**Hand-over after the visit to the household retail chain**

The chain's customers live in damp flats, dry laundry indoors and keep things in cellars. They need a portable condensation dehumidifier that one person can move from room to room. The chain would take 100,000 a year.

What it must do:
- Take at least 9 litres of water a day out of air at 30 °C and 80 % humidity. Rooms run from 15 to 30 °C.
- Let the user set a humidity and hold it within 5 points.
- Collect at least 2 litres before it needs emptying. It must stop by itself when full, and also when the container is missing. For cellars it must drain through a hose of 12 mm bore instead.
- Work with one broad side against a wall. Emptying and cleaning out lint are done from the opposite side or from above, without tools.

Limits:
- The chain's shelf bay takes 310 mm wide, 210 mm deep and 540 mm high, cord not counted.
- No more than 10.5 kg empty. People will carry it by one hand with the water still in it, so whatever they lift it by needs a safety factor of 1.5 on the full weight.
- 230 V, 50 Hz, from an earthed CEE 7/7 socket, at no more than 320 W.
- IP20: a 12.5 mm ball must not reach anything live or moving, also with the water container out.
- It must not tip on a 10 degree slope.
- Any refrigerant must have a global warming potential under 150.

Money: the buyer's shelf price leaves us a works cost of about 85 euros, packed. He would rather lose a convenience than go over it. He doesn't expect motorised or connected features.

Processes and suppliers are open.

The designer's answer:

**What nine litres a day asks for**

Nine litres a day is 0.104 g/s, and condensing it takes 0.104 × 2,450 = 255 W of cooling before the air itself is cooled. A thermoelectric cooler moves about half a watt per watt of supply, so it would draw some 510 W against the 320 W allowed. A compressor circuit it is: 250 W for the compressor, 25 W for the fan and a few for the electronics make 280 W.

The warming limit rules out R134a, at 1,430. Isobutane would pass, but needs a much larger compressor for the same cooling. I choose propane, R290. It is flammable, so the relays must be fully sealed.

I aim for 150 m³/h of air. The evaporator has 122 fins, 16 mm wide at 1.4 mm pitch, with 0.55 m² of surface. The condenser has 155 fins, 22 mm wide at 1.1 mm pitch, with 0.98 m². Both are a single row of eight tubes. I estimate condensing at 59 °C and 20 bar, and design the high side for 26 bar.

**One side against the wall**

An axial fan blowing straight through would be the simplest air path, but its outlet would face the wall. So air enters the accessible face, passes filter, evaporator and condenser, and a drum fan turns it upward through the top. The front shell has no openings in its face.

The intake wall has 27 slots, 11 mm high, with about 15,100 mm² free: 0.0417 m³/s through that is 2.8 m/s.

**Two litres beside a 5.2 kg compressor**

The coils and fan fill the upper half; compressor and tank share the lower. A tank under the compressor, even at 300 × 200 mm inside, needs 33 mm for the water and nearly as much again for freeboard and walls. That adds about 60 mm, uses up the 540 mm, and lifts the heaviest part by as much.

Instead the tank stands behind the compressor and is hollowed round it. A partition of 56 mm inner radius leaves 8 mm round the 96 mm compressor. The tank takes the full width and slides out rearward on two rails.

**A sealed circuit on rubber mounts**

The coil tubes are copper, 5 × 0.4 mm; pipes and return bends are 6 × 0.45 mm and slip 6 mm over them for brazing. The return bends are the weakest: their outer wall thins to 0.45 × 9.5 / 12.5 = 0.34 mm, so the stress is 2.6 × 5.1 / (2 × 0.34) = 19.5 MPa. Three times that is 59 MPa, against about 65 where soft copper yields and 220 where it breaks, so they won't burst.

The compressor rocks on its mounts, so both pipes hang in a loop beside it. Foam covers the cold suction pipe from over the drip tray to 2 mm from its end.

**A fan without a cover of its own**

The wheel's blades reach 154 mm across and its ring 160 mm. The ring clears the scroll by 4.2 mm and the inlet plate by 3.5 mm. A shaded-pole motor turns it at 1,400 rpm; an electronic motor would save watts that I don't need and cost more.

The scroll is open at the front and the front shell closes it, with a 0.7 mm gap. That saves a moulding and its screws for the cost aim. The price is a leak back into the cabinet, which I estimate at 15 m³/h.

**Water down, and a stop**

One moulding, the middle housing, is partition, drip tray and sump. The tray's floor falls 1 degree from both ends to the sump, whose spout drips into the tank or takes a 12 mm hose. If the spout blocks, a window in the sump spills into the tank, so the full-tank stop still works.

The float is an air bell on an arm with a magnet; a reed switch sits dry behind the partition. Rising water swings the magnet away and the switch opens. Taking the tank out removes the magnet too, so one switch covers both cases. With the tank out, drips land on a bay floor that falls outward, though some can run into the base round the tank's detent.

**Lifting it by one hand**

The weight is 9.5 kg plus 2 kg of water: 11.5 × 9.81 = 113 N. If the tank fills to 2.2 litres, that adds 2 N. The handle folds flat round the control platform and swings 91 degrees to a stop. It turns on two 6 mm pins, each held in two 2.5 mm walls of the rear shell. At 1.5 times these 115 N the bearing pressure is 173 / 4 / (6 × 2.5) = 2.9 MPa. The base, which carries the compressor, rests on the inturned floors of both shells.

**Lint, air and humidity**

The grille has two tabs below and two springy catches above with 1.2 mm of bite; behind it the filter pulls out by two tabs. The outlet flap is set by hand and held by rubber rings on its pivots, with no motor. The humidity sensor sits behind its own slits in the grille, in room air, because the cabinet fills with warm dried air.

**What 100,000 a year makes of the shapes**

- Shells, base, middle housing and electrical housings are injection moulded in flame-retardant ABS, because mains parts are inside. The shells split across the depth and draw along it, so the bosses and slots lie that way.
- Handle, grille, tank, outlet and flap are ABS. The float is PP, the frame and fan housing flame-retardant PP, the wheel glass-filled PP.
- End plates and motor brackets are galvanised steel from progressive dies.
- Fins are stamped aluminium; their collars set the pitch.
- Tubes are bent copper. The hairpins are expanded into fins and end plates.

**Bought parts**

Compressor with accumulator and overload protector, fan motor, run capacitor, reed switch, humidity sensor, thermistor, moulded plug and cord, feet, grommets, magnet, handle pins and screws are standard items.

**Order of assembly**

1. Feet, compressor and earth lead go on the base; the middle housing slides in from behind.
2. The finished coil block is lowered into the tray. The pipes are brazed and the circuit is evacuated and charged while everything is still open.
3. Cord clamp, frame, motor, fan housing, wheel and electrical box follow, mostly from the front.
4. The rear shell, with handle and controls fitted, is screwed to the tray. The front shell, with outlet and flap, closes the scroll.
5. Tank, filter and grille go in last.

**Check against the brief**

- **9 litres a day:** to be tested. I estimate 10.4 at 125 m³/h.
- **Humidity within 5 points:** to be tested. The controller switches 2 points under and 3 over the setting, before the sensor's own error. That leaves the sensor 5 − 3 = 2 points: the module must be bought to that, or the band narrowed. There is only one key, so the firmware steps through the settings with it.
- **Rooms from 15 °C:** to be tested. The thermistor sits on the evaporator's lowest hairpin, where frost begins; to defrost, only the fan runs.
- **2 litres, with stop:** to be tested. I estimate that the switch opens at 2.2 litres.
- **Hose:** the spout tapers from 13 to 12.3 mm, so a 12 mm hose pushes on. Its way out over the tank's rim is 16 mm high. Met for hoses up to 16 mm outside, which is a 2 mm wall; thicker ones need a deeper notch in the tank's rim.
- **Wall side and access without tools:** the wall face is closed and the air leaves at the top; tank, grille and filter come out by hand at the opposite face. Met.
- **Size:** 278 mm over the tank's grip ribs, 187 mm over the grille's catches, 485 mm high with handle and flap down, against 310, 210 and 540. Met.
- **Mass:** not shown yet. I estimate 9.5 kg against 10.5, under a tenth to spare; the pieces' masses have to be added up with the suppliers' weights, and a sample weighed.
- **Handle at factor 1.5:** to be tested. The worst spot is the pin contact. With 5 mm pins I estimate it at 28 MPa under 113 N; with 2.2 litres aboard and the factor of 1.5 that would make 43, just over the 42 or so that ABS bears. The 6 mm pins bring it to 43 × 5 / 6 = 36 MPa; a load test must confirm that.
- **Supply and 320 W:** 280 W, with the CEE 7/7 plug. Met.
- **12.5 mm ball:** intake slots are 11 mm high, outlet cells 7.7 mm wide, and partition and bay floor close the tank's bay. Met.
- **10 degree slope:** to be tested; I estimate tipping at 16 with the tank empty.
- **Refrigerant:** propane, at about 3, is far under 150. Met.
- **85 euros:** not costed. The open scroll, hand-set flap, shaded-pole motor and single-row coils serve it, but parts, tools, labour and carton have to be priced before release.

Weak spots, of which I accept only the first:
- After the leak the outlet may deliver only 115 to 135 m³/h, not the 150 I aim for. That can stand only if 9 litres are still reached at 115; otherwise the scroll needs a cover of its own.
- One degree of compressor rocking may stress the pipes to 73 and 80 MPa, past yield, so a hard knock can set them a little. The unit must travel upright, and arrows on its carton must say so. Repeated knocks could crack a pipe and let propane out, so a stop must hold the rocking to half a degree, which halves the stress to 40 MPa at most; it may pass on more hum. That need is missed so far: half a degree is only 68 × tan 0.5° = 0.6 mm at the mounts, which the rubber's own tolerance could use up, so the stop's place and gap have still to be worked out. Whether the pipes then stay tight must be checked for leaks after a series of knocks.
- The drip tray spills beyond about 5 degrees of tilt, so the instructions must tell the user to let it drain before carrying the unit. If it hasn't, water can reach the electrical box and the compressor's terminals. Both need a roof against drips, and every lead must dip before it enters the box, none through the top, or water follows it in. This need is missed too: the fan's leads and the harness still enter from above, and a roof on the middle housing would bar the screwdriver's way to the leg and clamp screws. The shape of the roofs and the way of each lead have to be worked out. Both must then be tested with a full tray tilted every way, and they add to the cost.

To the buyer: the model that follows doesn't yet show what I ask for at the compressor and the electrics. Both hold up its release, because each could hurt someone.

design.py (build123d, millimetres) builds the pieces and their assembly, and ends with product, the parts list, where each made piece names the folder of its shop programs. Its other words: bodies: what moves as one, the first standing still; joins: how the copies of a body hold; joints: a tree, each at 0 in the pose drawn; holds_by: the pair that keeps a setting, or hand, or load; stops: copies that meet at the end of a range; followers: pushed along until they touch; cables: drawn only; order: each copy with the way it comes from, and how far; show: about six seconds of the product at work; comes_out: pulls right out; in_place: wound, tied or threaded where it sits; limbs: a latch, tab or flap that bends as part of its piece; yearly: how many are made in a year; spec: the ratings, loads, sizes and flows of such a product; turn: leaves its place by turning. Part 1 of 2:

FILE: design.py
"""Portable condensation dehumidifier, 10 l a day. x runs from the intake grille to the plain front; the cord leaves toward -y."""
from functools import cache
from math import copysign, cos, hypot, radians, sin, tan, tau

from build123d import *


# Mouldings
WALL, THIN, DRAFT, LEAST = 2.5, 2, 1, 0.6
SLOPE = tan(radians(DRAFT))
STACK = 0.7  # room between the shells and what stands on the base
PILOT = {2.9: 2.3, 3.5: 2.8, 4.2: 3.35}
CLEAR = {2.9: 3.2, 3.5: 3.9, 4.2: 4.6}
BOSS = {2.9: 6.2, 3.5: 7.2, 4.2: 8.5}

# Shells
WIDTH, DEPTH, BOTTOM, TOP, SEAM = 276, 185, 10, 485, 5
CORNER, BOW, BLEND = 40, 1340, 3
TOP_KNEE, TOP_BEVEL, LOW_KNEE, LOW_BEVEL = 465, 26.5, 27, 21
WELL_Y, WELL_Z = (127.3, 129.5), (456, 58)
WELLS = [(s * y, z) for y, z in zip(WELL_Y, WELL_Z) for s in (-1, 1)]
WELL_D, WELL_FLOOR = 12.5, SEAM - 3
SHELL_SCREWS = [(s * y, z) for y, z in zip((WELL_Y[0], WELL_Y[1] - 1.3), WELL_Z) for s in (-1, 1)]  # the lower pair sits inboard, clear of the flanks
CORD_Z, CORD_D, CORD_HOLE = 33, 7, 12
LIP_Z = (70, 444)
UNDER_X, UNDER_Y = 68, 116  # the opening that the base closes

# Handle and control platform
PIVOT = Vector(-20.5, 0, 472)
HANDLE_T, HANDLE_REACH, HANDLE_Y, GRIP_X, GRIP_Y, GRIP_R = 25, 71.5, 100.7, 49, 80.5, 28
RIB_PITCH, CROSS_RIBS = 23, (32.5, 59)
RECESS_X, RECESS_Y, RECESS_DEPTH, RECESS_BLEND = -7.8, 101.3, 25.2, 1.2
PLATFORM_X, PLATFORM_Y, PLATFORM_R = -67, 79.5, 25
PIN_D, PIN_LENGTH, PIN_HEAD_D, PIN_HEAD_H, PIN_Y, PIN_HOLE = 6, 30, 10, 2, 76.5, 6.2  # ISO 2341 clevis pins
PANEL_X, KEY_Y, LAMP_Y, KEY_HOLE, LAMP_HOLE = -36, 20, (-26, -50), 10.5, 6
PANEL_HOLES = [(KEY_Y, KEY_HOLE), *((y, LAMP_HOLE) for y in LAMP_Y)]
FOIL_T, FOIL_X, FOIL_MARGIN, LED_PITCH = 0.125, -10.5, 5, 2.54

# Intake
GRILLE_Y, GRILLE_Z, GRILLE_R, GAP = 121.5, (289, 446), 12, 0.4
SLOT_W, SLOT_H, SLOT_R, COLUMN_PITCH, ROW_PITCH, ROWS, ROW_Z = 64, 12, 5, 69.5, 15.7, 9, 367
VENT_Y, VENT_Z, VENT_PITCH, CATCH_Y, CATCH_W = -111, (298, 324), 4.3, 84, 14
INTAKE_X, GUARD_H, TAB_Y, LATCH_X, BARB_H = -69, 11, 50, -84, 2.1
GRILLE_SEAT = Vector(LATCH_X - 2.8, 0, GRILLE_Z[0] - 0.3)  # two pads stand on the recess's floor, so the barbs keep their bite of 1.2
FILTER_Y, FILTER_Z, MESH_T, FILTER_BAR, HOOK_Z = 102, (294, 438), 0.3, 4, (335, 398)

# Tank and float
TANK_X, TANK_Z, TANK_R, TANK_WALL = -13.5, (71, 274), 10, 1.7
TANK_LEAN = 0.3  # the outside follows the core's draft half way, which keeps the wall even
GRIP_RIB_X, GRIP_RIB_Z, HOSE_Y, HOSE_W, HOSE_Z = -17.5, (110, 234), 83, 20, 259
RAIL_Y, RAIL_Z, RAIL_END, SILL_X = 72, 76, -78, -11
DETENT, DETENT_W = Vector(-35, 88, TANK_Z[0] + 0.8), 12
FLOAT, FLOAT_PIN, SHELF_Z, SEAT_Y, MAGNET_X, MAGNET_Z, MAGNET_H = Vector(-24, -98, 250), 4, 218, 10, 4, -28, 8  # the magnet is neodymium, nickel-plated
BELL_X, BELL_Y, BELL_H, BELL_R, BELL_WALL = (-34, -14), 16, 59, 5, 1.7  # the bell's depth sets the level at which the unit stops

# Outlet and flap
OUTLET_X, OUTLET_Y, OUTLET_Z = (15, 71.5), 102, 465
FLAP_X, FLAP_Y, FLAP_T, FLAP_PIN = (16, 68.5), 100.6, 3, 5
FLAP_PIVOT = Vector(28, 0, 479.4)
FLAP_TOP = TOP - (FLAP_PIVOT.X - SEAM) * SLOPE - FLAP_PIVOT.Z
GUARD_X, GUARD_Y, GUARD_CELLS, GUARD_BAR, GUARD_DEPTH = (23.5, 66), (-98, 73), (3, 18), 1.8, 5
OUTLET_SCREWS = [(66, s * 111, 473) for s in (-1, 1)]

# Base and compressor
FOOT_X, FOOT_Y, FOOT_D, FOOT_H = 57, 89, 18, 12
FEET = [Vector(s * FOOT_X, t * FOOT_Y, FOOT_H) for s in (-1, 1) for t in (-1, 1)]
RIM_Z, SEAT_Z, POST_Z = 26.1, 22, 42
BASE_SCREWS = [(s * 76, t * 40) for s in (-1, 1) for t in (-1, 1)]
PUMP, PUMP_D, PUMP_FOOT_Z, MOUNT_R = Vector(20, 0, 0), 96, 33, 68
MOUNTS = [PUMP + Vector(MOUNT_R, 0, 0).rotate(Axis.Z, a) for a in (60, 180, 300)]
ACCUMULATOR, ACCUMULATOR_D, JACKET_BORE, JACKET_T, JACKET_Z = Vector(22, 70, 0), 30, 29.2, 4, (108, 184)
EARTH_SCREW, LOCK_T, LUG_T = PUMP + (PUMP_D / 2 + 10, 0, 191.5), 0.5, 0.8
TERMINALS = [PUMP + (x, -40, 214) for x in (-8, 0, 8)]  # common, run and start
CLAMP, CLAMP_PITCH = Vector(12, -112, CORD_Z + 3), 20

# Middle housing
PARTITION_X, PARTITION_Y, BULGE_R, BULGE_Z = (-10, -7.5), 133.5, 56, (60, 255)
TRAY_X, TRAY_Y, TRAY_Z, TRAY_SCREWS = -65.5, 130.5, (276, 296), [(INTAKE_X, s * 108, 294) for s in (-1, 1)]
SUMP_X, SUMP_W, SUMP_Z, SPOUT_Z, DRIP_Z, OVERFLOW_Z = -30, 18, 258, 265, 253, (272, 275.8)
LEG_X, LEG_Y, LEG_T, LEG_W = (-78, 17), FOOT_Y, 3.6, 24
LEG_SCREWS = [(x, s * LEG_Y, RIM_Z + LEG_T - abs(x - root) * tan(radians(LEAST))) for root, x in zip(PARTITION_X, (LEG_X[0] + 6, LEG_X[1] - 7)) for s in (-1, 1)]
REED_SCREW = Vector(0.5, FLOAT.Y + 9, 228)

# Coils
# One row each. The condenser has 1.0 m2 of fin to the evaporator's 0.55: at 150 m3/h it sheds 760 W at 59 C, 20 bar, even as drawn.
# The fins' louvres and the tubes' inner grooves, which bring that down to about 50 C, are left out
EVAPORATOR_FINS, CONDENSER_FINS = (16, 1.4, 122), (22, 1.1, 155)  # width, pitch and count
FIN_T, COIL_X, COIL_GAP, COIL_Z, TUBES, TUBE_PITCH = 0.15, (-61, -19), 4, 290, 8, 19
EVAPORATOR_X, CONDENSER_X, GAP_X = COIL_X[0] + EVAPORATOR_FINS[0] / 2, COIL_X[1] - CONDENSER_FINS[0] / 2, COIL_X[0] + EVAPORATOR_FINS[0] + COIL_GAP / 2
TUBE_D, TUBE_WALL, PIPE_D, PIPE_WALL, PIPE_R, PIPE_Y, SOCKET = 5, 0.4, 6, 0.45, 14, 120, 6
COIL_Y, COIL_TOP = ((EVAPORATOR_FINS[2] - 1) * EVAPORATOR_FINS[1] + FIN_T) / 2, COIL_Z + TUBES * TUBE_PITCH
PLATE_T, PLATE_H, PLATE_FLANGE = 0.8, 158, 17
TUBE_Z = [COIL_Z + (k + 0.5) * TUBE_PITCH for k in range(TUBES)]
FIN_HOLE, FIN_HOLES = TUBE_D - 0.04, [(0, (k - (TUBES - 1) / 2) * TUBE_PITCH) for k in range(TUBES)]
SOCKET_Y, HAIRPIN_LEG, RETURN_LEG = 96, 198, 7  # the brazed joints stand 10 clear of the end plate
# Both pipes hang in a loop beside the compressor, which takes up its rocking
DISCHARGE = [(CONDENSER_X, SOCKET_Y, TUBE_Z[-1]), (CONDENSER_X, PIPE_Y, TUBE_Z[-1]), (36, PIPE_Y, TUBE_Z[-1]), (36, PIPE_Y, 104),
             (36 + 2 * PIPE_R, PIPE_Y, 104), (36 + 2 * PIPE_R, PIPE_Y, 244), (76, 46, 244), (PUMP.X, 40, 244), (PUMP.X, 16, 244)]
SUCTION_Z = 105
SUCTION = [(EVAPORATOR_X, SOCKET_Y, TUBE_Z[-1]), (EVAPORATOR_X, PIPE_Y, TUBE_Z[-1]), (12, PIPE_Y, 391), (12, 102, SUCTION_Z),
           (72, 100, SUCTION_Z), (72, 100, 222), (ACCUMULATOR.X, 100, 222), (ACCUMULATOR.X, ACCUMULATOR.Y + 8, 222)]
SLEEVE_D, SLEEVE_WALL = 13.8, 4
SLEEVE = [(Vector(SUCTION[1]) + SUCTION[2]) / 2, *SUCTION[2:-1], Vector(SUCTION[-1]) + (0, 2, 0)]  # it begins over the drip tray
CAPILLARY_D, CAPILLARY_WALL, CAPILLARY_R, CAPILLARY_Y, LOOP_R, LOOP_PITCH, LOOPS = 2, 0.65, 4, (110, 119.5), 16, 2.3, 3  # passes 2.1 g/s

# Fan
FAN = Vector(0, 10, 366)
FRAME_X, FRAME_Y = (COIL_X[1], 20), 93
FRAME_SCREWS = [(FRAME_X[1], s * 75, 280) for s in (-1, 1)]
COLUMN_Y, COLUMN_Z = 96, 57  # four columns of the frame take the coil's screws behind and the scroll's in front
COLUMNS = [(s * COLUMN_Y, FAN.Z + t * COLUMN_Z) for s in (-1, 1) for t in (-1, 1)]
SCROLL_SCREWS = [(FRAME_X[1] + WALL, y, z) for y, z in COLUMNS]
SCROLL_START, SCROLL_RADII, INLET_D = (4, 85.5), (89, 99, 106), 128
WHEEL_X, WHEEL_R, BLADE_R, BLADES, HUB_X, SHAFT_D, SHAFT_FLAT = (26, 78), 77, 65, 37, (44, 58), 6, 2.3
BRACKET_X, BRACKET_Y, BRACKET_W, BRACKET_H, BRACKET_T, BRACKET_HOLE_Y, MOTOR_PITCH = -10, 89.5, 17, 7, 1, 85, 48
BRACKET_Z, MOTOR_SEAT = [FAN.Z + s * MOTOR_PITCH / 2 for s in (-1, 1)], BRACKET_X + BRACKET_T
BRACKET_HOLES = [(-BRACKET_HOLE_Y, 4), (FAN.Y, 4.5), (BRACKET_HOLE_Y, 4)]

# Electrics
BOX_X, BOX_Y, BOX_Z, BOARD_T = (0.5, 40), (-127, -59), (70, 212), 1.6
BOX_MID = sum(BOX_Y) / 2
BOX_SCREWS = [(BOX_X[0] + THIN, BOX_MID, z) for z in (122, 194)]
LID_SCREWS = [(BOX_X[1] + THIN, BOX_MID, z) for z in (BOX_Z[0] - 5, BOX_Z[1] + 5)]
POWER, POWER_SIZE = Plane.YZ.offset(11).location * Pos(BOX_MID, 157), (58, 100)
POWER_HOLES = [(s * 24.5, t * 45) for s in (-1, 1) for t in (-1, 1)]
CAPACITOR_SCREW = Vector(13, -68, 89)
CONTROL, CONTROL_SIZE = Pos(-31, 0, 473.6), (38, 116)
CONTROL_HOLES = [(-13, 52), (13, 52), (-13, 6), (13, -52)]
HOUSING_X, HOUSING_Y, HOUSING_Z = (-54, -8), 62, (463.2, 478.2)
HOUSING_SCREWS = [(HOUSING_X[0] + 3, s * 40, 460) for s in (-1, 1)]
SENSOR = Vector(INTAKE_X - 2.5, VENT_Y, 335)  # the humidity sensor stands in the room air that the grille's vent lets in
SENSOR_REST_Z, SENSOR_LEAD_Z, SENSOR_BOSS = 308, 350, 10.5
THERMISTOR = Plane((EVAPORATOR_X, -COIL_Y - 3, TUBE_Z[1]), x_dir=(0, 0, -1), z_dir=(0, -1, 0)).location  # on the evaporator's lowest hairpin, where frost begins
PLUG = Pos(215, -82, 45.8) * Rot(0, 0, -33) * Rot(78, 0, 0) * Rot(0, 0, -43)
MAINS_SOCKET, PUMP_SOCKET, FAN_SOCKET, SOCKET_PITCH, HARNESS_SOCKET = (-6, -42), (1, -20), (16, -20), 7.92, (2, 42)  # on the power board
SOCKET_X, SOCKETS_Y = 13.5, {"harness": -32, "humidity": -17, "reed": -4, "thermistor": 30}  # on the control board

PLANES = {"x": Plane.YZ, "y": Plane.ZX, "z": Plane.XY}
CUT, KEEP = Mode.SUBTRACT, Mode.INTERSECT


def drafted(outline, along, root, tip, draft=DRAFT):
    """An outline across an axis, extruded from root to tip and narrowing by the draft."""
    plane = PLANES[along].offset(root)
    face = (plane * outline).face()
    with BuildPart() as p:
        extrude(face if face.normal_at().dot(plane.z_dir) * (tip - root) > 0 else -face, abs(tip - root), taper=draft)
    return p.part


def block(x, y, z, along="z", r=0, draft=DRAFT):
    """A drafted block between three pairs of limits; the pair along the axis runs from root to tip."""
    u, v, w = {"x": (y, z, x), "y": (z, x, y), "z": (x, y, z)}[along]
    size = abs(u[1] - u[0]), abs(v[1] - v[0])
    with BuildSketch() as s, Locations((sum(u) / 2, sum(v) / 2)):
        RectangleRounded(*size, r) if r else Rectangle(*size)
    return drafted(s.sketch, along, *w, draft)


def box(x, y, z, along="z", r=0):
    return block(x, y, z, along, r, 0)


def peg(at, along, length, d, draft=LEAST):
    """A round peg or hole, d across at its start and narrowing by the draft."""
    plane = Plane(at, z_dir=PLANES[along].z_dir * length)
    end = d / 2 - abs(length) * tan(radians(draft))
    return Solid.make_cone(d / 2, end, abs(length), plane) if draft else Solid.make_cylinder(d / 2, abs(length), plane)


def rod(at, along, length, d):
    return peg(at, along, length, d, 0)


def boss(mouth, along, length, screw):
    """A screw boss from its mouth back to the wall that carries it."""
    return peg(mouth, along, length, BOSS[screw], -LEAST)


def pilot(mouth, along, length, screw):
    return peg(mouth, along, length, PILOT[screw])


def profile(points, y):
    """A side profile of (x, z) corners, extruded across the width."""
    with BuildSketch() as s:
        Polygon(*[(z, x) for x, z in points], align=None)
    return drafted(s.sketch, "y", *y, 0)


def span(middle, size):
    return middle - size / 2, middle + size / 2


def both(half):
    return -half, half


def deck(side):
    """The drafted top face of the rear (-1) or front (1) shell."""
    return Pos(SEAM, 0, TOP) * Rot(0, side * DRAFT, 0)


def underside(x):
    return BOTTOM + abs(x - SEAM) * SLOPE


@cache
def plan(side, inset=0):
    """The body's outline on one side of the seam: drafted flanks, a bowed face, round corners."""
    far, y = SEAM + side * 100, WIDTH / 2 - inset
    with BuildSketch() as s:
        Polygon((SEAM, -y), (far, 100 * SLOPE - y), (far, y - 100 * SLOPE), (SEAM, y), align=None)
        with Locations(Pos(side * (DEPTH / 2 - BOW), 0) * Rot(0, 0, 90)):
            Circle(BOW - inset, mode=KEEP)
        fillet([v for v in s.vertices() if abs(v.X - SEAM) > 1], CORNER - inset)
    return s.sketch


@cache
def half(side, inset=0, rise=None):
    """The solid body on one side of the seam, bevelled at top and bottom; inset moves its flanks in, rise its ends."""
    rise = inset if rise is None else rise
    low, high = LOW_KNEE + inset * tan(radians(LOW_BEVEL / 2)), TOP_KNEE - inset * tan(radians(TOP_BEVEL / 2))
    with BuildPart() as p:
        add(drafted(plan(side, inset), "z", BOTTOM - 1, TOP + 1, 0))
        for end, run, bevel in ((0, low - BOTTOM + 1, LOW_BEVEL), (-1, TOP + 1 - high, TOP_BEVEL)):
            face = p.faces().sort_by(Axis.Z)[end]
            chamfer([e for e in face.edges() if abs(e.center().X - SEAM) > 1], run * tan(radians(bevel)), run, reference=face)
        split(bisect_by=Plane(deck(side)).offset(-rise), keep=Keep.BOTTOM)
        split(bisect_by=Plane(Pos(SEAM, 0, BOTTOM + rise) * Rot(0, -side * DRAFT, 0)), keep=Keep.TOP)
        if not inset:
            fillet([e for e in p.edges() if e.bounding_box().size.Z < 3 and abs(e.center().X - SEAM) > 1], BLEND)
    return p.part


def seam_openings(side):
    """What is cut from a shell's rim: the opening under the base, its screw slots, the cord hole, and in front the outlet's notch."""
    cuts = [block((SEAM, side * UNDER_X), both(UNDER_Y), (BOTTOM - 3, RIM_Z), "x"), rod((SEAM, -WIDTH / 2 + 8, CORD_Z), "y", -50, CORD_HOLE)]
    cuts += [block((side * (UNDER_X - 1), x + side * 2), span(y, 4.2), (BOTTOM - 1, RIM_Z - 5), "x") for x, y in BASE_SCREWS if x * side > 0]
    return cuts + [block((SEAM, OUTLET_X[1]), both(OUTLET_Y), (TOP - 8, TOP + 40), "x", draft=LEAST)] * (side > 0)


@cache
def platform(inset=0):
    """Outline of the control platform, about the seam."""
    x, y, front = PLATFORM_X + inset - SEAM, PLATFORM_Y - inset, RECESS_X - SEAM
    with BuildSketch() as s:
        Polygon((x, -y + (front - x) * SLOPE), (10, -y + (front - 10) * SLOPE), (10, y - (front - 10) * SLOPE), (x, y - (front - x) * SLOPE), align=None)
        fillet(s.vertices().group_by(Axis.X)[0], PLATFORM_R - inset)
    return s.sketch


def scoop(edge, lean, bite, radius, grow):
    """A finger scoop: a leaning cylinder that bites into an edge."""
    place = Pos(edge) * Rot(0, lean, 0) * Pos(bite - radius, 0, 0)
    return place * Rot(0, 0, 180) * rod((0, 0, -14), "z", 28, 2 * (radius + grow))


def rear_dents(grow=0):
    """The hollows in the rear shell's outside: handle recess, intake recess and finger scoops."""
    front, y = RECESS_X + grow - SEAM, RECESS_Y + grow
    with BuildSketch() as s:
        Polygon((front, -y), (front, y), (front - 100, y + 100 * SLOPE), (front - 100, -y - 100 * SLOPE), align=None)
        add(platform(grow), mode=CUT)
    with BuildPart() as recess:
        add(drafted(s.sketch, "z", -RECESS_DEPTH - grow, 5, 0))
        fillet(recess.edges().group_by(Axis.Z)[0], RECESS_BLEND + grow)
    edge = GAP + grow + 0.4
    return [deck(-1) * recess.part,
            block((-100, INTAKE_X + grow), both(GRILLE_Y + edge), (GRILLE_Z[0] - edge + 0.2, GRILLE_Z[1] + edge - 0.2), "x", GRILLE_R + edge),
            scoop((-DEPTH / 2, 0, TOP - RECESS_DEPTH - 1.7), 35, 5, 94, grow),
            *[scoop((-90, s * CATCH_Y, GRILLE_Z[1] + GAP), -35, 2.8, 19, grow) for s in (-1, 1)]]


def well(y, z, grow=0):
    return peg((-85, y, z), "x", WELL_FLOOR + 85 + min(grow * 2, 3), WELL_D + 0.2 + 2 * grow)


def tank_opening():
    top, low, far = TANK_Z[1] + GAP, TANK_Z[0] - GAP, -120
    with BuildSketch() as s:
        Polygon((low, TANK_X + GAP), (low - 1, far), (top + 1, far), (top, TANK_X + GAP), align=None)
        fillet(s.vertices().group_by(Axis.Y)[-1], TANK_R + GAP)
    return drafted(s.sketch, "y", -180, 180, 0)


def detent_notch():
    return block((SEAM, DETENT.X - 6), span(DETENT.Y, DETENT_W + 4), (TANK_Z[0] - 8, TANK_Z[0] + 8), "x")


def sill():
    """The floor of the tank's bay, with its two rails: it closes off the machine, and drips run off it outward."""
    z = TANK_Z[0] - GAP
    with BuildPart() as p:
        add(profile([(-95, z - 3.3), (-21, z - 2.6), (SILL_X, z - 1.6), (SILL_X, z + 1.5), (-95, z + 0.5)], both(150)))
        add(half(-1, 1), mode=KEEP)
        add([tank_opening(), rod(PUMP, "z", 100, 2 * (BULGE_R + WALL + STACK)), detent_notch()], mode=CUT)
        add([block((SILL_X, RAIL_END), span(s * RAIL_Y, 4), (z - 1.5, RAIL_Z), "x", draft=LEAST) for s in (-1, 1)])
    return p.part


def rear_windows():
    """Openings that reach the rear shell from inside: for the grille's catches and tabs, under the filter hooks, and for the handle's pins."""
    inside = INTAKE_X + 8
    cuts = [block((inside, LATCH_X), span(s * CATCH_Y, CATCH_W + 2), (GRILLE_Z[1] - 1, GRILLE_Z[1] + 4), "x") for s in (-1, 1)]
    cuts += [block((inside, LATCH_X), span(s * TAB_Y, CATCH_W + 2), (GRILLE_Z[0] - 4, GRILLE_Z[0] + 1), "x") for s in (-1, 1)]
    cuts += [block((inside, INTAKE_X - 2.4), (s * (FILTER_Y - 3), s * (FILTER_Y + 0.4)), span(z, 13), "x") for s in (-1, 1) for z in HOOK_Z]
    with BuildSketch() as s:  # the pins' slots open toward the seam
        with Locations((PIVOT.Z, PIVOT.X)):
            Circle(PIN_HOLE / 2)
        Polygon(*[(PIVOT.Z + t * (PIN_HOLE / 2 + run * SLOPE), PIVOT.X + run) for t, run in ((-1, 0), (1, 0), (1, 20), (-1, 20))], align=None)
    walls = (PLATFORM_Y - 4, PLATFORM_Y + 0.3), (RECESS_Y - 0.3, RECESS_Y + 4)
    return cuts + [drafted(s.sketch, "y", t * a, t * b, 0) for a, b in walls for t in (-1, 1)]


def panel_holes():
    return [rod((PANEL_X, y, TOP - 4), "z", 10, d) for y, d in PANEL_HOLES]


def sensor_pilot():
    return pilot(SENSOR, "x", SENSOR_BOSS - 1.8, 2.9)

def intake_slots(x, reach, height=SLOT_H):
    """Three columns of nine slots, the outer ones ending at reach."""
    inner = COLUMN_PITCH - SLOT_W / 2
    return [box(x, y, span(ROW_Z + (k - ROWS // 2) * ROW_PITCH, height), "x", SLOT_R) for k in range(ROWS) for y in ((-reach, -inner), both(SLOT_W / 2), (inner, reach))]

def make_rear_shell():
    floor = INTAKE_X + WALL
    with BuildPart() as room:
        add(half(-1, WALL))
        add(rear_dents(WALL), mode=CUT)
        for y, z in WELLS:
            add(well(y, z, THIN), mode=CUT)
            add(block((-85, SEAM), (y, y * 1.2), span(z, 13), "x", draft=LEAST), mode=CUT)  # web to the flank
    with BuildPart() as p:
        add(half(-1))
        add(rear_dents(), mode=CUT)
        add(room.part, mode=CUT)
        add([well(y, z) for y, z in WELLS] + [rod((SEAM, y, z), "x", -4, CLEAR[4.2]) for y, z in SHELL_SCREWS], mode=CUT)
        add([tank_opening(), *seam_openings(-1), *panel_holes()], mode=CUT)
        add(sill())
        add([peg((floor, y, z), "x", TRAY_X - floor, 8) for _, y, z in TRAY_SCREWS])  # pads against the drip tray
        add([rod(at, "x", TRAY_X - INTAKE_X, CLEAR[2.9]) for at in TRAY_SCREWS], mode=CUT)
        add([*intake_slots((INTAKE_X - 1, floor + 1), COIL_Y, GUARD_H), box((INTAKE_X - 1, floor + 1), span(VENT_Y, 8.5), span(SENSOR_LEAD_Z, 5), "x", 1)], mode=CUT)
        for s in (-1, 1):
            add(box((SEAM - 1, SEAM + 2.5), (s * (WIDTH / 2 - WALL), s * (WIDTH / 2 - 1.4)), LIP_Z))
            add(block((floor, COIL_X[0] + 1), span(s * (COIL_Y + 2.2), 1.8), (TRAY_Z[1] + STACK, COIL_TOP - 2), "x"))  # air collar
            for z in HOOK_Z:  # filter hooks
                add(block((INTAKE_X, INTAKE_X - 2.4), (s * (FILTER_Y + 0.3), s * (FILTER_Y + 2.3)), span(z, 10), "x"))
                add(block((INTAKE_X - 2.4, INTAKE_X - 4), (s * (FILTER_Y - 0.7), s * (FILTER_Y + 2.3)), span(z, 9.9), "x", draft=30))
        add(block((floor, COIL_X[0] - STACK), both(COIL_Y + 2), (COIL_TOP - 4, COIL_TOP - 2.2), "x"))
        add([block((INTAKE_X, INTAKE_X - 3), both(30), span(z, 1.6), "x") for z in (FILTER_Z[0] - 1, FILTER_Z[1] + 1)])  # filter ledges
        add(rear_windows(), mode=CUT)
        for _, y, z in HOUSING_SCREWS:
            mouth, reach = (HOUSING_X[0], y, z), PLATFORM_X + WALL - HOUSING_X[0]
            add(boss(mouth, "x", reach - 0.5, 2.9))
            add(pilot(mouth, "x", reach - 0.7, 2.9), mode=CUT)
        add([boss(SENSOR, "x", INTAKE_X - SENSOR.X, 2.9), boss(SENSOR + (SENSOR_BOSS, 0, 0), "x", floor - SENSOR.X - SENSOR_BOSS, 2.9)])
        add(block((INTAKE_X, SENSOR.X - BOARD_T), span(VENT_Y, 15.4), span(SENSOR_REST_Z, 1.6), "x"))  # a notched rest keeps the sensor from turning
        add([box((SENSOR.X, SENSOR.X - BOARD_T), span(VENT_Y, 12.4), span(SENSOR_REST_Z, 2)), sensor_pilot()], mode=CUT)
    return p.part


def make_front_shell():
    with BuildPart() as room:
        add(half(1, WALL))
        for y, z in SHELL_SCREWS:
            add(boss((SEAM, y, z), "x", 85, 4.2), mode=CUT)
            add(block((90, SEAM), (y, y * 1.2), span(z, 3.6), "x", draft=LEAST), mode=CUT)
        add([boss(at, "x", 25, 2.9) for at in OUTLET_SCREWS], mode=CUT)
        add(block((95, OUTLET_X[1] - 2), both(OUTLET_Y + 3), span(OUTLET_Z + 1, 2.2), "x", draft=LEAST), mode=CUT)  # roof over the scroll
    with BuildPart() as p:
        add(half(1))
        add(room.part, mode=CUT)
        add(seam_openings(1), mode=CUT)
        for y, z in SHELL_SCREWS:
            add([peg((SEAM, y, z), "x", 34, 5.6), pilot((SEAM + 34, y, z), "x", 31, 4.2)], mode=CUT)
        add([pilot(at, "x", 11, 2.9) for at in OUTLET_SCREWS], mode=CUT)
        add([box((SEAM, SEAM + 2.8), (s * (WIDTH / 2 - WALL - 1), s * (WIDTH / 2 - 1.25)), (LIP_Z[0] - 0.5, LIP_Z[1] + 0.5)) for s in (-1, 1)], mode=CUT)
    return p.part


def handle_form(inset=0):
    """The folded handle about its pivot, its legs left square."""
    low, top, centre = -HANDLE_T / 2, HANDLE_T / 2 - inset, BOW - HANDLE_REACH
    with BuildSketch() as s:
        with Locations((-40, 0)):
            Rectangle(110, 2 * (HANDLE_Y - inset))
        with Locations(Pos(centre, 0) * Rot(0, 0, 90)):
            Circle(BOW - inset, mode=KEEP)
        fillet(s.vertices().group_by(Axis.X)[0], 6 - inset)
    with BuildPart() as p:
        add(drafted(s.sketch, "z", low, top))
        add(Pos(centre, 0, 0) * Rot(0, 0, 90) * peg((0, 0, low), "z", HANDLE_T, 2 * (BOW + 3 - inset * 1.1), TOP_BEVEL), mode=KEEP)
        add(block((-GRIP_X - inset - 0.4, 80), both(GRIP_Y + inset + 0.4), (HANDLE_T / 2, low), r=GRIP_R + inset), mode=CUT)
    return p.part


def handle_room(inset=WALL):
    r = HANDLE_T / 2
    return handle_form(inset) & profile([(-80, -r), (11.8 - inset, -r), (11.5 - inset, 3), (3, r - inset), (-80, r - inset)], both(110))


def make_handle():
    r = HANDLE_T / 2
    with BuildPart() as hollow:
        add(handle_room())
        for k in range(-4, 5):
            add(block((-80, 20), span(k * RIB_PITCH, 1.6), (r, -r), draft=LEAST), mode=CUT)
        for x in CROSS_RIBS:
            add(block(span(-x, 1.6), both(110), (r, -r), draft=LEAST), mode=CUT)
    with BuildPart() as p:
        add(handle_form())
        add(box((-100, r - 0.1), both(110), both(r + 0.05), "y", r - 0.1), mode=KEEP)
        add(hollow.part, mode=CUT)
        add(rod((0, -110, 0), "y", 220, PIN_HOLE), mode=CUT)
    return p.part


def catch(y):
    """A U spring with a barb and a finger pad, at the grille's top edge."""
    top, bend, barb = GRILLE_Z[1] - 0.6, INTAKE_X - 3, LATCH_X + 0.2
    with BuildPart() as p:
        add(profile([(-89.5, top - 9), (bend, top - 8.7), (bend, top - 0.2), (barb + 4, top), (barb, top + BARB_H), (barb, top), (-94, top - 0.2),
                     (-94, top - 1.7), (bend - 1.6, top - 1.9), (bend - 1.6, top - 7), (-89.5, top - 7.3)], span(y, CATCH_W + 2)))
        add(block((-94, bend), span(y, CATCH_W), (top - 20, top + 20), "x", draft=LEAST), mode=KEEP)
        fillet(p.edges().filter_by(lambda e: e.length < 3).group_by(Axis.X)[0], 3)
    return p.part


def rear_face(inset=0):
    """The rear shell's outline, carried up through the grille's height."""
    with BuildPart() as p:
        loft([Pos(0, 0, z) * plan(-1, inset) for z in (GRILLE_Z[0] - 5, ROW_Z, GRILLE_Z[1] + 5)])
    return p.part


def make_grille():
    with BuildPart() as p:
        add(rear_face())
        add(block((-100, INTAKE_X), both(GRILLE_Y + 0.3), (GRILLE_Z[0] - 0.1, GRILLE_Z[1] + 0.1), "x", GRILLE_R), mode=KEEP)
        add(rear_face(WALL) & block((INTAKE_X, -100), both(GRILLE_Y - 1.6), (GRILLE_Z[0] + 1.8, GRILLE_Z[1] - 1.8), "x", GRILLE_R - 1.8, LEAST), mode=CUT)
        add(block((INTAKE_X, INTAKE_X - 9), both(FILTER_Y + 10), span(ROW_Z, 200), "x"), mode=CUT)
        add(intake_slots((-95, -84), COLUMN_PITCH + SLOT_W / 2), mode=CUT)
        add([box((-95, -77), span(VENT_Y + k * VENT_PITCH, 2.4), VENT_Z, "x", 1.1) for k in (-1, 0, 1)], mode=CUT)
        for s in (-1, 1):
            add(block((INTAKE_X + 1, -95), span(s * CATCH_Y, CATCH_W + 3), (GRILLE_Z[1] - 8.4, GRILLE_Z[1] + 5), "x", draft=LEAST), mode=CUT)
            add(catch(s * CATCH_Y))
            add(box((LATCH_X + 0.2, LATCH_X + 2.2), span(s * TAB_Y, CATCH_W), (GRILLE_Z[0] - 2.5, GRILLE_Z[0] + 1)))
            add(box((GRILLE_SEAT.X, LATCH_X + 1), span(s * TAB_Y, CATCH_W), (GRILLE_SEAT.Z, GRILLE_Z[0] + 1)))
            with BuildSketch(Plane.YZ.offset(-95)), Locations((s * (CATCH_Y - 16), GRILLE_Z[1] - 9)):  # arrow
                Polygon((0, 0), (3.5, 3), (1.5, 3), (1.5, 7), (-1.5, 7), (-1.5, 3), (-3.5, 3), align=None)
            extrude(amount=4.8, mode=CUT)
    return p.part


def make_filter_frame():
    width, height = 2 * FILTER_Y, FILTER_Z[1] - FILTER_Z[0]
    pitch = (width - FILTER_BAR) / 3, (height - FILTER_BAR) / 3
    with BuildPart() as p:
        with BuildSketch():
            RectangleRounded(width, height, 3)
            with GridLocations(*pitch, 3, 3):
                RectangleRounded(pitch[0] - FILTER_BAR, pitch[1] - FILTER_BAR, 2, mode=CUT)
        extrude(amount=THIN)
        add([block(span(s * pitch[0] / 2, 1.8), both(12), (THIN, 11)) for s in (-1, 1)])
    return p.part


def make_filter_mesh():  # open-woven PP, drawn as a plain sheet
    with BuildPart() as p:
        with BuildSketch():
            RectangleRounded(2 * FILTER_Y - 1, FILTER_Z[1] - FILTER_Z[0] - 1, 3)
        extrude(amount=MESH_T)
    return p.part


def tank_dents(grow=0):
    """The hollows in the tank's hidden faces: round the bulge, under the float's shelf, and over the two rails."""
    low, top = TANK_Z
    groove = [(TANK_X + 5, low - 5), (TANK_X + 5, RAIL_Z + grow), (RAIL_END - 3 - grow, RAIL_Z + grow - 0.75), (RAIL_END - 3.2 - grow, low - 5)]
    return [peg((PUMP.X, 0, low - 5), "z", top - low + 10, 2 * (BULGE_R + 7 + grow)),
            block((FLOAT.X - 9 - grow, 0), span(FLOAT.Y, 34 + 2 * grow), (low - 5, SHELF_Z - WALL + grow), r=4 + grow, draft=LEAST),
            *[profile(groove, span(s * RAIL_Y, 8 + 2 * grow)) & block((-100, 0), span(s * RAIL_Y, 5 + 2 * grow), (low - 5, RAIL_Z + 5)) for s in (-1, 1)]]


def tank_form():
    """The tank's outside; ahead of the grip ribs its flanks narrow again."""
    y = WIDTH / 2 + (GRIP_RIB_X - SEAM) * SLOPE
    with BuildSketch() as s:
        add(plan(-1))
        split(bisect_by=Plane.YZ.offset(GRIP_RIB_X), keep=Keep.BOTTOM)
        Polygon((GRIP_RIB_X, -y), (TANK_X, 0.15 - y), (TANK_X, y - 0.15), (GRIP_RIB_X, y), align=None)
    return drafted(s.sketch, "z", *TANK_Z[::-1], TANK_LEAN)


def tank_room(inset=TANK_WALL):
    with BuildSketch() as s:
        add(plan(-1, inset))
        split(bisect_by=Plane.YZ.offset(TANK_X - inset), keep=Keep.BOTTOM)
    with BuildPart() as p:
        add(drafted(s.sketch, "z", TANK_Z[1], TANK_Z[0], LEAST))
        add(box((-150, TANK_X - inset), both(150), (TANK_Z[0] + inset + 1, 400), "y", TANK_R - inset), mode=KEEP)
        add(tank_dents(inset + 0.5), mode=CUT)
    return p.part


def rim_notch(x, y, width, low, top=TANK_Z[1] + 20):
    """A round-bottomed notch, open upward."""
    with BuildSketch() as s:
        with Locations((y, low + width / 2)):
            Circle(width / 2)
        Polygon(*[(y + t * (width / 2 + run * 2 * SLOPE), low + width / 2 + run) for t, run in ((-1, 0), (1, 0), (1, top - low), (-1, top - low))], align=None)
    return drafted(s.sketch, "x", *x, 0)


def tank_notches():
    return [rim_notch((-100, -80), HOSE_Y, HOSE_W, HOSE_Z),
            block((TANK_X - 5, TANK_X + 5), span(HOSE_Y, HOSE_W + 2), (TANK_Z[1] + 1, DRIP_Z - 2)),
            block((TANK_X - 5, TANK_X + 5), both(WIDTH / 2 - 3), (TANK_Z[1] + 1, TANK_Z[1] - TANK_R))]


def make_tank():
    with BuildPart() as p:
        add(tank_form())
        add(box((-150, TANK_X), both(150), TANK_Z, "y", TANK_R), mode=KEEP)
        for s in (-1, 1):
            with BuildSketch(Plane.XZ.offset(s * (WIDTH / 2 - 1.5))), Locations((GRIP_RIB_X, sum(GRIP_RIB_Z) / 2)):
                SlotOverall(GRIP_RIB_Z[1] - GRIP_RIB_Z[0], 6, rotation=90)
            extrude(amount=s * 2.6, taper=30)
        add([*tank_dents(), tank_room(), *tank_notches()], mode=CUT)
        add(block(span(DETENT.X, 4.6), span(DETENT.Y, DETENT_W + 6), (TANK_Z[0], DETENT.Z + 0.1), draft=55), mode=CUT)  # the detent's groove
        for s in (-1, 1):  # the float's seats
            add(block((FLOAT.X - 6, TANK_X - 0.5), (FLOAT.Y + s * SEAT_Y, FLOAT.Y + s * (SEAT_Y + 2.2)), (SHELF_Z - 1, FLOAT.Z + 7), draft=LEAST))
        jaw, across = [(0.9, -12), (1.1, 0), (1.7, 0), (1.7, 1.8), (3, 8)], both(SEAT_Y + 3)  # slit, throat and lead-in: the pivots click in
        add(Pos(FLOAT) * (profile(jaw + [(-x, z) for x, z in jaw[::-1]], across) + rod((0, across[0], 0.1), "y", 2 * across[1], FLOAT_PIN + 0.2)), mode=CUT)
    return p.part


def barb_window():
    """The slot over the barbs that keep the magnet in the float."""
    return block(span(MAGNET_X, 2.4), both(3.1), (MAGNET_Z, 1), draft=-LEAST)


def make_float():  # an air bell on an arm, with a socket for the magnet
    with BuildPart() as p:
        add(block(BELL_X, both(BELL_Y), (0, -BELL_H), r=BELL_R, draft=LEAST))
        add(block((BELL_X[0] + BELL_WALL, BELL_X[1] - BELL_WALL), both(BELL_Y - BELL_WALL), (-BELL_H, -THIN), r=BELL_R - BELL_WALL, draft=LEAST), mode=CUT)
        add(box((-15, 3), both(SEAT_Y - 0.2), (-THIN, 0)))
        add(block((-15, 1), both(0.8), (-1, -10)))
        add(rod((0, -SEAT_Y - 5, 0), "y", 2 * SEAT_Y + 10, FLOAT_PIN))
        add(peg((MAGNET_X, 0, 0), "z", MAGNET_Z - 1.5, 9))
        seat = rod((MAGNET_X, 0, MAGNET_Z - 1.5), "z", MAGNET_H + 1.5, 6.05)
        barbs = [block(span(MAGNET_X, 2.2), (s * 2.6, s * 5), (MAGNET_Z, MAGNET_Z - 1.5), draft=16) for s in (-1, 1)]
        add([seat - barbs, barb_window()], mode=CUT)
    return p.part


def flap_seats():
    return Pos(FLAP_PIVOT) * Rot(0, 0, 90) * rim_notch(both(110), 0, FLAP_PIN + 0.2, -FLAP_PIN / 2 - 0.1, 10)


def fork(x, y, z):
    """A screw slot that is open downward."""
    return Pos(0, y, z) * Rot(180, 0, 0) * rim_notch((x - 4, x + 1), 0, CLEAR[2.9], -CLEAR[2.9] / 2, 10)


def flap_room():
    return deck(1) * box((OUTLET_X[0] - SEAM, FLAP_X[1] + 0.5 - SEAM), both(FLAP_Y + 0.7), (-FLAP_T, 1))


def guard_cells():
    """The openings of the finger guard, 7.7 x 12.4 between bars 5 deep."""
    (nx, ny), top = GUARD_CELLS, OUTLET_Z + THIN
    dx, dy = (GUARD_X[1] - GUARD_X[0]) / nx, (GUARD_Y[1] - GUARD_Y[0]) / ny
    return [block(span(GUARD_X[0] + (i + 0.5) * dx, dx - GUARD_BAR), span(GUARD_Y[0] + (k + 0.5) * dy, dy - GUARD_BAR), (top, top - GUARD_DEPTH)) for i in range(nx) for k in range(ny)]


def make_outlet():
    (x0, x1), stop = OUTLET_X, FLAP_PIVOT.X - FLAP_TOP + FLAP_T
    with BuildPart() as p:
        add(block((x0 - WALL, x1 - WALL), both(OUTLET_Y + 2.3), (TOP, OUTLET_Z), r=3))
        for x, y, z in OUTLET_SCREWS:  # lugs
            add(block((x - WALL - 0.1, x + 0.1), span(y * 0.99, 14), (TOP, z - 5), draft=LEAST) - fork(x, y, z))
        add(half(1, WALL), mode=KEEP)
        add([deck(1) * box(x, both(OUTLET_Y - 0.7), (-WALL - 0.1, 0)) for x in ((0.2, x0 - SEAM), (FLAP_X[1] + 0.5 - SEAM, x1 - 0.2 - SEAM))])
        add(deck(1) * box((x1 - 4.8 - SEAM, x1 - 0.2 - SEAM), both(OUTLET_Y - 0.7), (-FLAP_T - THIN, -WALL)))  # ledge under the flap
        add([block((x0 - 0.2, x1 - 4.7), both(FLAP_Y + 1.25), (TOP + 1, OUTLET_Z + THIN), r=1), flap_room()], mode=CUT)
        add(block((GUARD_X[0] - 0.7, GUARD_X[1] + 0.7), (GUARD_Y[0] - 0.7, GUARD_Y[1] + 0.7), (OUTLET_Z, OUTLET_Z + THIN - GUARD_DEPTH)))
        add(guard_cells(), mode=CUT)
        add([block((stop, stop + 3), (s * 94.5, s * (OUTLET_Y + 1)), (OUTLET_Z + 1, FLAP_PIVOT.Z - 8)) for s in (-1, 1)])  # the flap's stops
        add(flap_seats(), mode=CUT)
    return p.part


def make_flap():
    with BuildPart() as p:
        add(box([x - FLAP_PIVOT.X for x in FLAP_X], both(FLAP_Y), (FLAP_TOP - FLAP_T, FLAP_TOP), r=3))
        fillet(p.edges().group_by(Axis.Z)[-1], 0.8)
        for s in (-1, 1):  # ears and pivots
            add(block(both(5), (s * (FLAP_Y - WALL), s * FLAP_Y), (FLAP_TOP - FLAP_T, -4.5), draft=LEAST))
            add(rod((0, s * (FLAP_Y - 1), 0), "y", s * 6, FLAP_PIN))
    return p.part


def make_base():
    low = BOTTOM + WALL
    with BuildPart() as room:
        add([half(s, 2 * WALL + 0.3, WALL + 3) for s in (-1, 1)])
        add([block(both(100), span(y, 2.2), (low, SEAT_Z)) for y in (0, *both(MOUNTS[0].Y))], mode=CUT)
        add([block(span(x, 2.2), both(150), (low, SEAT_Z)) for x in (MOUNTS[0].X, MOUNTS[1].X, PUMP.X)], mode=CUT)
        add([Pos(m) * turned([(8.9, low), (11.1, low), (10.9, SEAT_Z), (9.1, SEAT_Z)]) for m in MOUNTS], mode=CUT)  # seats for the grommets
        for s in (-1, 1):  # the middle housing stands on these
            add([block(both(100), span(s * LEG_Y, 2.2), (low, RIM_Z)), block(PARTITION_X, (s * 50, s * 150), (low, RIM_Z))], mode=CUT)
        add([boss((x, y, RIM_Z), "z", -14, 3.5) for x, y, *_ in BASE_SCREWS + LEG_SCREWS], mode=CUT)
    with BuildPart() as p:
        add([half(s, WALL + 0.3, WALL) for s in (-1, 1)])
        split(bisect_by=Plane.XY.offset(RIM_Z), keep=Keep.BOTTOM)
        add(room.part, mode=CUT)
        for foot in FEET:  # sockets take the feet's side load
            add(peg(foot + (0, 0, WALL), "z", -WALL - 2, FOOT_D + 3.4))
            add(peg(foot, "z", -2, FOOT_D + 0.3, -DRAFT), mode=CUT)
        add(block(span(CLAMP.X, CLAMP_PITCH), span(CLAMP.Y, 2.6), (low + 2, CORD_Z - 3)))
        posts = [(m + (0, 0, POST_Z), 4.2) for m in MOUNTS] + [(CLAMP + (s * CLAMP_PITCH / 2, 0, 0), 3.5) for s in (-1, 1)]
        for mouth, screw in posts:
            add(boss(mouth, "z", low + 2.5 - mouth.Z, screw))
            add(pilot(mouth, "z", low + 4 - mouth.Z, screw), mode=CUT)
        add([pilot((x, y, RIM_Z), "z", -11, 3.5) for x, y, _ in LEG_SCREWS], mode=CUT)
        add([peg((x, y, RIM_Z), "z", -14, PILOT[3.5] + 0.2) for x, y in BASE_SCREWS], mode=CUT)  # down to size where the screws enter, below
    return p.part


def make_strain_relief():
    with BuildPart() as p:
        with BuildSketch():
            SlotCenterToCenter(CLAMP_PITCH, 10)
            with GridLocations(CLAMP_PITCH, 0, 2, 1):
                Circle(CLEAR[3.5] / 2, mode=CUT)
        extrude(amount=3)
        add([block(both(5), span(s * 2.8, 1.6), (0, -0.6), draft=20) for s in (-1, 1)])
    return p.part

def bulge(grow=0):
    """The room that the partition leaves round the compressor."""
    with BuildPart() as p:
        add(Pos(PUMP) * rod((0, 0, 0), "z", 300, 2 * (BULGE_R + grow)))
        add(block((PARTITION_X[1], -50), both(80), (0, BULGE_Z[1] - WALL + grow), "x"), mode=KEEP)
    return p.part

def tray_floor(rise=0):
    """All that lies over the drip tray's underside, which falls toward the partition, and from both ends toward the sump."""
    z = TRAY_Z[0] + rise
    with BuildSketch() as s:
        Polygon((HOSE_Y, z), (HOSE_Y + 250, z + 250 * SLOPE), (HOSE_Y + 250, 400), (HOSE_Y - 250, 400), (HOSE_Y - 250, z + 250 * SLOPE), align=None)
    return drafted(s.sketch, "x", PARTITION_X[0], TRAY_X)


def basin():
    """The room for water in the drip tray and its sump."""
    x0, x1 = TRAY_X + WALL, PARTITION_X[0]
    with BuildPart() as p:
        add(block((x0, x1), both(TRAY_Y - 3.2), (TRAY_Z[1], TRAY_Z[0]), r=3))
        add(tray_floor(WALL), mode=KEEP)
        add(block((SUMP_X + WALL, x1 - 0.5), span(HOSE_Y, SUMP_W - 2 * WALL), (TRAY_Z[0] + 5, SUMP_Z + WALL), r=2))
    return p.part


def drip_window():
    """The way through the partition to the back of the drip edge."""
    return block((PARTITION_X[1], SUMP_X + THIN), span(HOSE_Y, SUMP_W + 1), (DRIP_Z - 0.5, SUMP_Z), "x")


def tray_pilots():
    return [pilot((TRAY_X, y, z), "x", 7.5, 2.9) for _, y, z in TRAY_SCREWS]


def leg_holes():
    return [rod((x, y, RIM_Z), "z", LEG_T + 1, CLEAR[3.5]) for x, y, _ in LEG_SCREWS]


def gusset(x, y, root, tip):
    """A web along x, drafted from x[0] toward x[1]; root and tip are its heights at the two ends."""
    return profile([(x[0], root[0]), (x[1], tip[0]), (x[1], tip[1]), (x[0], root[1])], span(y, 5)) & block(x, span(y, 2.4), (0, 400), "x", draft=LEAST)


def detent_width():
    return block((PARTITION_X[1], DETENT.X - 5), span(DETENT.Y, DETENT_W), (0, 100), "x", draft=LEAST)


def make_middle_housing():
    back, front = PARTITION_X
    floor, seat = TRAY_Z[0] + 2, FAN.Z - PLATE_H / 2
    with BuildPart() as inside:  # what stands in the drip tray
        add(block(span(GAP_X, 3.2), (1 - COIL_Y, HOSE_Y - 12), (floor, COIL_Z + 1), draft=LEAST))  # keeps the air from passing under the coils
        for s in (-1, 1):
            for x in (COIL_X[0] + 5, SUMP_X - 3):  # seats for the end plates
                add(block(span(x, 2.4), span(s * (COIL_Y + 2), 12), (floor, seat), draft=LEAST))
                add(block(span(x, 2.4), (s * (COIL_Y + PLATE_T), s * (COIL_Y + 8)), (floor, seat + 6), draft=LEAST))
        add([block((TRAY_X + 0.5, TRAY_X + 9), span(y, BOSS[2.9]), (floor, z + 3.2), draft=LEAST) for _, y, z in TRAY_SCREWS])
        add(tray_floor(1), mode=KEEP)
    with BuildPart() as p:
        add([box(PARTITION_X, both(PARTITION_Y), (TANK_Z[0] - 2, TRAY_Z[1])), box(PARTITION_X, both(96), (RIM_Z, TANK_Z[0]))])
        add(bulge(WALL) & block((front, -50), both(90), (BULGE_Z[0], 400), "x"))
        add(bulge(), mode=CUT)
        add(tray_floor() & block((back, TRAY_X), both(TRAY_Y), (0, 400), "x") & box(both(100), both(150), TRAY_Z))
        add(block((back, SUMP_X), span(HOSE_Y, SUMP_W), (SUMP_Z - 1, TRAY_Z[0] + 3), "x"))
        add(box((SUMP_X, SUMP_X + THIN), span(HOSE_Y, SUMP_W - 1), (DRIP_Z, SUMP_Z + 1)))  # drip edge: the lowest point of the spout's underside, over the tank
        add(peg((SUMP_X, HOSE_Y, SPOUT_Z), "x", -20, 13, DRAFT))  # takes a hose of 12 bore
        add([basin(), drip_window(), peg((SUMP_X - 20, HOSE_Y, SPOUT_Z), "x", 24, 8.4)], mode=CUT)
        add(block((SUMP_X - 1, SUMP_X + 4), span(HOSE_Y, 9), OVERFLOW_Z, "x"), mode=CUT)  # a blocked spout or hose overflows here, into the tank
        add(inside.part)
        add(tray_pilots(), mode=CUT)
        for s in (-1, 1):
            add(block((front, SEAM - 2), (s * (PARTITION_Y - WALL), s * PARTITION_Y), (TANK_Z[0] - 2, TRAY_Z[1]), "x"))
            add(peg((back, s * 62, 170), "x", TANK_X - back - 0.5, 4))
            add(block((back, LEG_X[0]), span(s * RAIL_Y, 3.4), (RIM_Z - 2, TANK_Z[0] - 3), "x", draft=LEAST))  # each leg props the bay's floor under a rail
            add([block(x, (s * RAIL_Y, s * (RAIL_Y + LEG_W)), (RIM_Z - 2, RIM_Z + LEG_T), "x", draft=LEAST) for x in zip(PARTITION_X, LEG_X)])
            add(gusset((front, LEG_X[1]), s * (RAIL_Y + 1.2), (RIM_Z, RIM_Z + 36), (RIM_Z, RIM_Z + LEG_T)))
        split(bisect_by=Plane.XY.offset(RIM_Z), keep=Keep.TOP)
        add(leg_holes(), mode=CUT)
        x, _, z = DETENT  # a tongue whose ridge keeps the tank in
        add(box(PARTITION_X, span(DETENT.Y, DETENT_W), (z - 2.5, z + 1.5)), mode=CUT)
        add(detent_width() & profile([(back, z - 5.2), (x - 4, z - 4.8), (x - 4, z - 2.4), (x - 0.5, z), (x + 0.5, z), (x + 3.7, z - 2.25), (back, z - 2.5)], both(110)))
        for x, y, z in FRAME_SCREWS:  # the frame stands on the upright webs
            add(gusset((front, x - WALL), y, (z - 32, TRAY_Z[1]), (z - 3, TRAY_Z[1] - 0.45)))
            add(Pos(0, y, z) * Rot(copysign(90, y), 0, 0) * gusset((front, x - WALL), 0, (0, 24), (0.3, 3)))
        mouths = [((x - WALL, y, z), 3.5) for x, y, z in FRAME_SCREWS] + [((BOX_X[0], y, z), 3.5) for _, y, z in BOX_SCREWS] + [(tuple(REED_SCREW), 2.9)]
        for mouth, screw in mouths:
            add(boss(mouth, "x", front - mouth[0], screw))
            add(pilot(mouth, "x", front - mouth[0] - 0.8, screw), mode=CUT)
    return p.part


def fin_outline(width):
    return [(s * width / 2, t * TUBES * TUBE_PITCH / 2) for s, t in ((-1, -1), (1, -1), (1, 1), (-1, 1))]


def fin_pack(width, pitch, count):
    """Collared plates, stacked along z."""
    with BuildPart() as p:
        with BuildSketch(*[Plane.XY.offset(k * pitch) for k in range(count)]):
            Polygon(*fin_outline(width), align=None)
        extrude(amount=FIN_T)
        add([rod((*at, 0), "z", 2 * COIL_Y, FIN_HOLE + 2 * FIN_T) for at in FIN_HOLES])
        add([rod((*at, 0), "z", 2 * COIL_Y, FIN_HOLE) for at in FIN_HOLES], mode=CUT)
    return p.part


def make_evaporator_fins():
    return fin_pack(*EVAPORATOR_FINS)


def make_condenser_fins():
    return fin_pack(*CONDENSER_FINS)


def make_end_plate():  # carries the tubes of both coils; its web lies on z = 0, and its flange stands up against the frame
    (back, front), t = COIL_X, PLATE_T
    with BuildPart() as p:
        add(box((back - 10, front), both(PLATE_H / 2), (0, 30), "y", 2 * t))
        add(box((back - 10, front - t), both(PLATE_H / 2), (t, 30), "y", t), mode=CUT)
        add(box((back, front), both(PLATE_H), (0, PLATE_FLANGE)), mode=KEEP)
        add([rod((x, y, 0), "z", t, FIN_HOLE) for x in (EVAPORATOR_X, CONDENSER_X) for _, y in FIN_HOLES], mode=CUT)
        add([rod((front, y, COLUMN_Y - COIL_Y), "x", -t, CLEAR[3.5]) for y in both(COLUMN_Z)], mode=CUT)
    return p.part


def tube(path, d, wall=0):
    with BuildPart() as p:
        with BuildSketch(Plane(path @ 0, z_dir=path % 0)):
            Circle(d / 2)
            if wall:
                Circle(d / 2 - wall, mode=CUT)
        sweep(path=path)
    return p.part


def u_bend(leg, d, wall):
    """A U with its mouths on y = 0, a tube pitch apart along z, and its bend toward +y."""
    r = TUBE_PITCH / 2
    with BuildLine() as path:
        Line((0, 0, 0), (0, leg, 0))
        ThreePointArc((0, leg, 0), (0, leg + r, r), (0, leg, 2 * r))
        Line((0, leg, 2 * r), (0, 0, 2 * r))
    return tube(path.wire(), d, wall)


def corners(points, r):
    """For each corner of a pipe: where its bend begins, its middle, where it ends, and its angle."""
    points = [Vector(p) for p in points]
    for a, b, c in zip(points, points[1:], points[2:]):
        u, v = (b - a).normalized(), (c - b).normalized()
        angle = u.get_angle(v)
        run = r * tan(radians(angle / 2))
        yield b - u * run, b + (v - u).normalized() * (hypot(r, run) - r), b + v * run, angle


def bent(points, r, d, wall=0):
    end = Vector(points[0])
    with BuildLine() as path:
        for start, middle, after, _ in corners(points, r):
            if (start - end).length > 0.01:
                Line(end, start)
            end = ThreePointArc(start, middle, after) @ 1
        Line(end, points[-1])
    return tube(path.wire(), d, wall)


def make_hairpin():
    return u_bend(HAIRPIN_LEG, TUBE_D, TUBE_WALL)


def make_return_bend():
    return u_bend(RETURN_LEG, PIPE_D, PIPE_WALL)


def make_discharge_pipe():
    return bent(DISCHARGE, PIPE_R, PIPE_D, PIPE_WALL)


def make_suction_pipe():
    return bent(SUCTION, PIPE_R, PIPE_D, PIPE_WALL)


def make_suction_sleeve():  # slit, and stuck shut round the pipe after brazing; the slit is left out
    return bent(SLEEVE, PIPE_R, SLEEVE_D, SLEEVE_WALL)


def make_accumulator_sleeve():
    return ring(JACKET_BORE, JACKET_BORE + 2 * JACKET_T, JACKET_Z[1] - JACKET_Z[0])
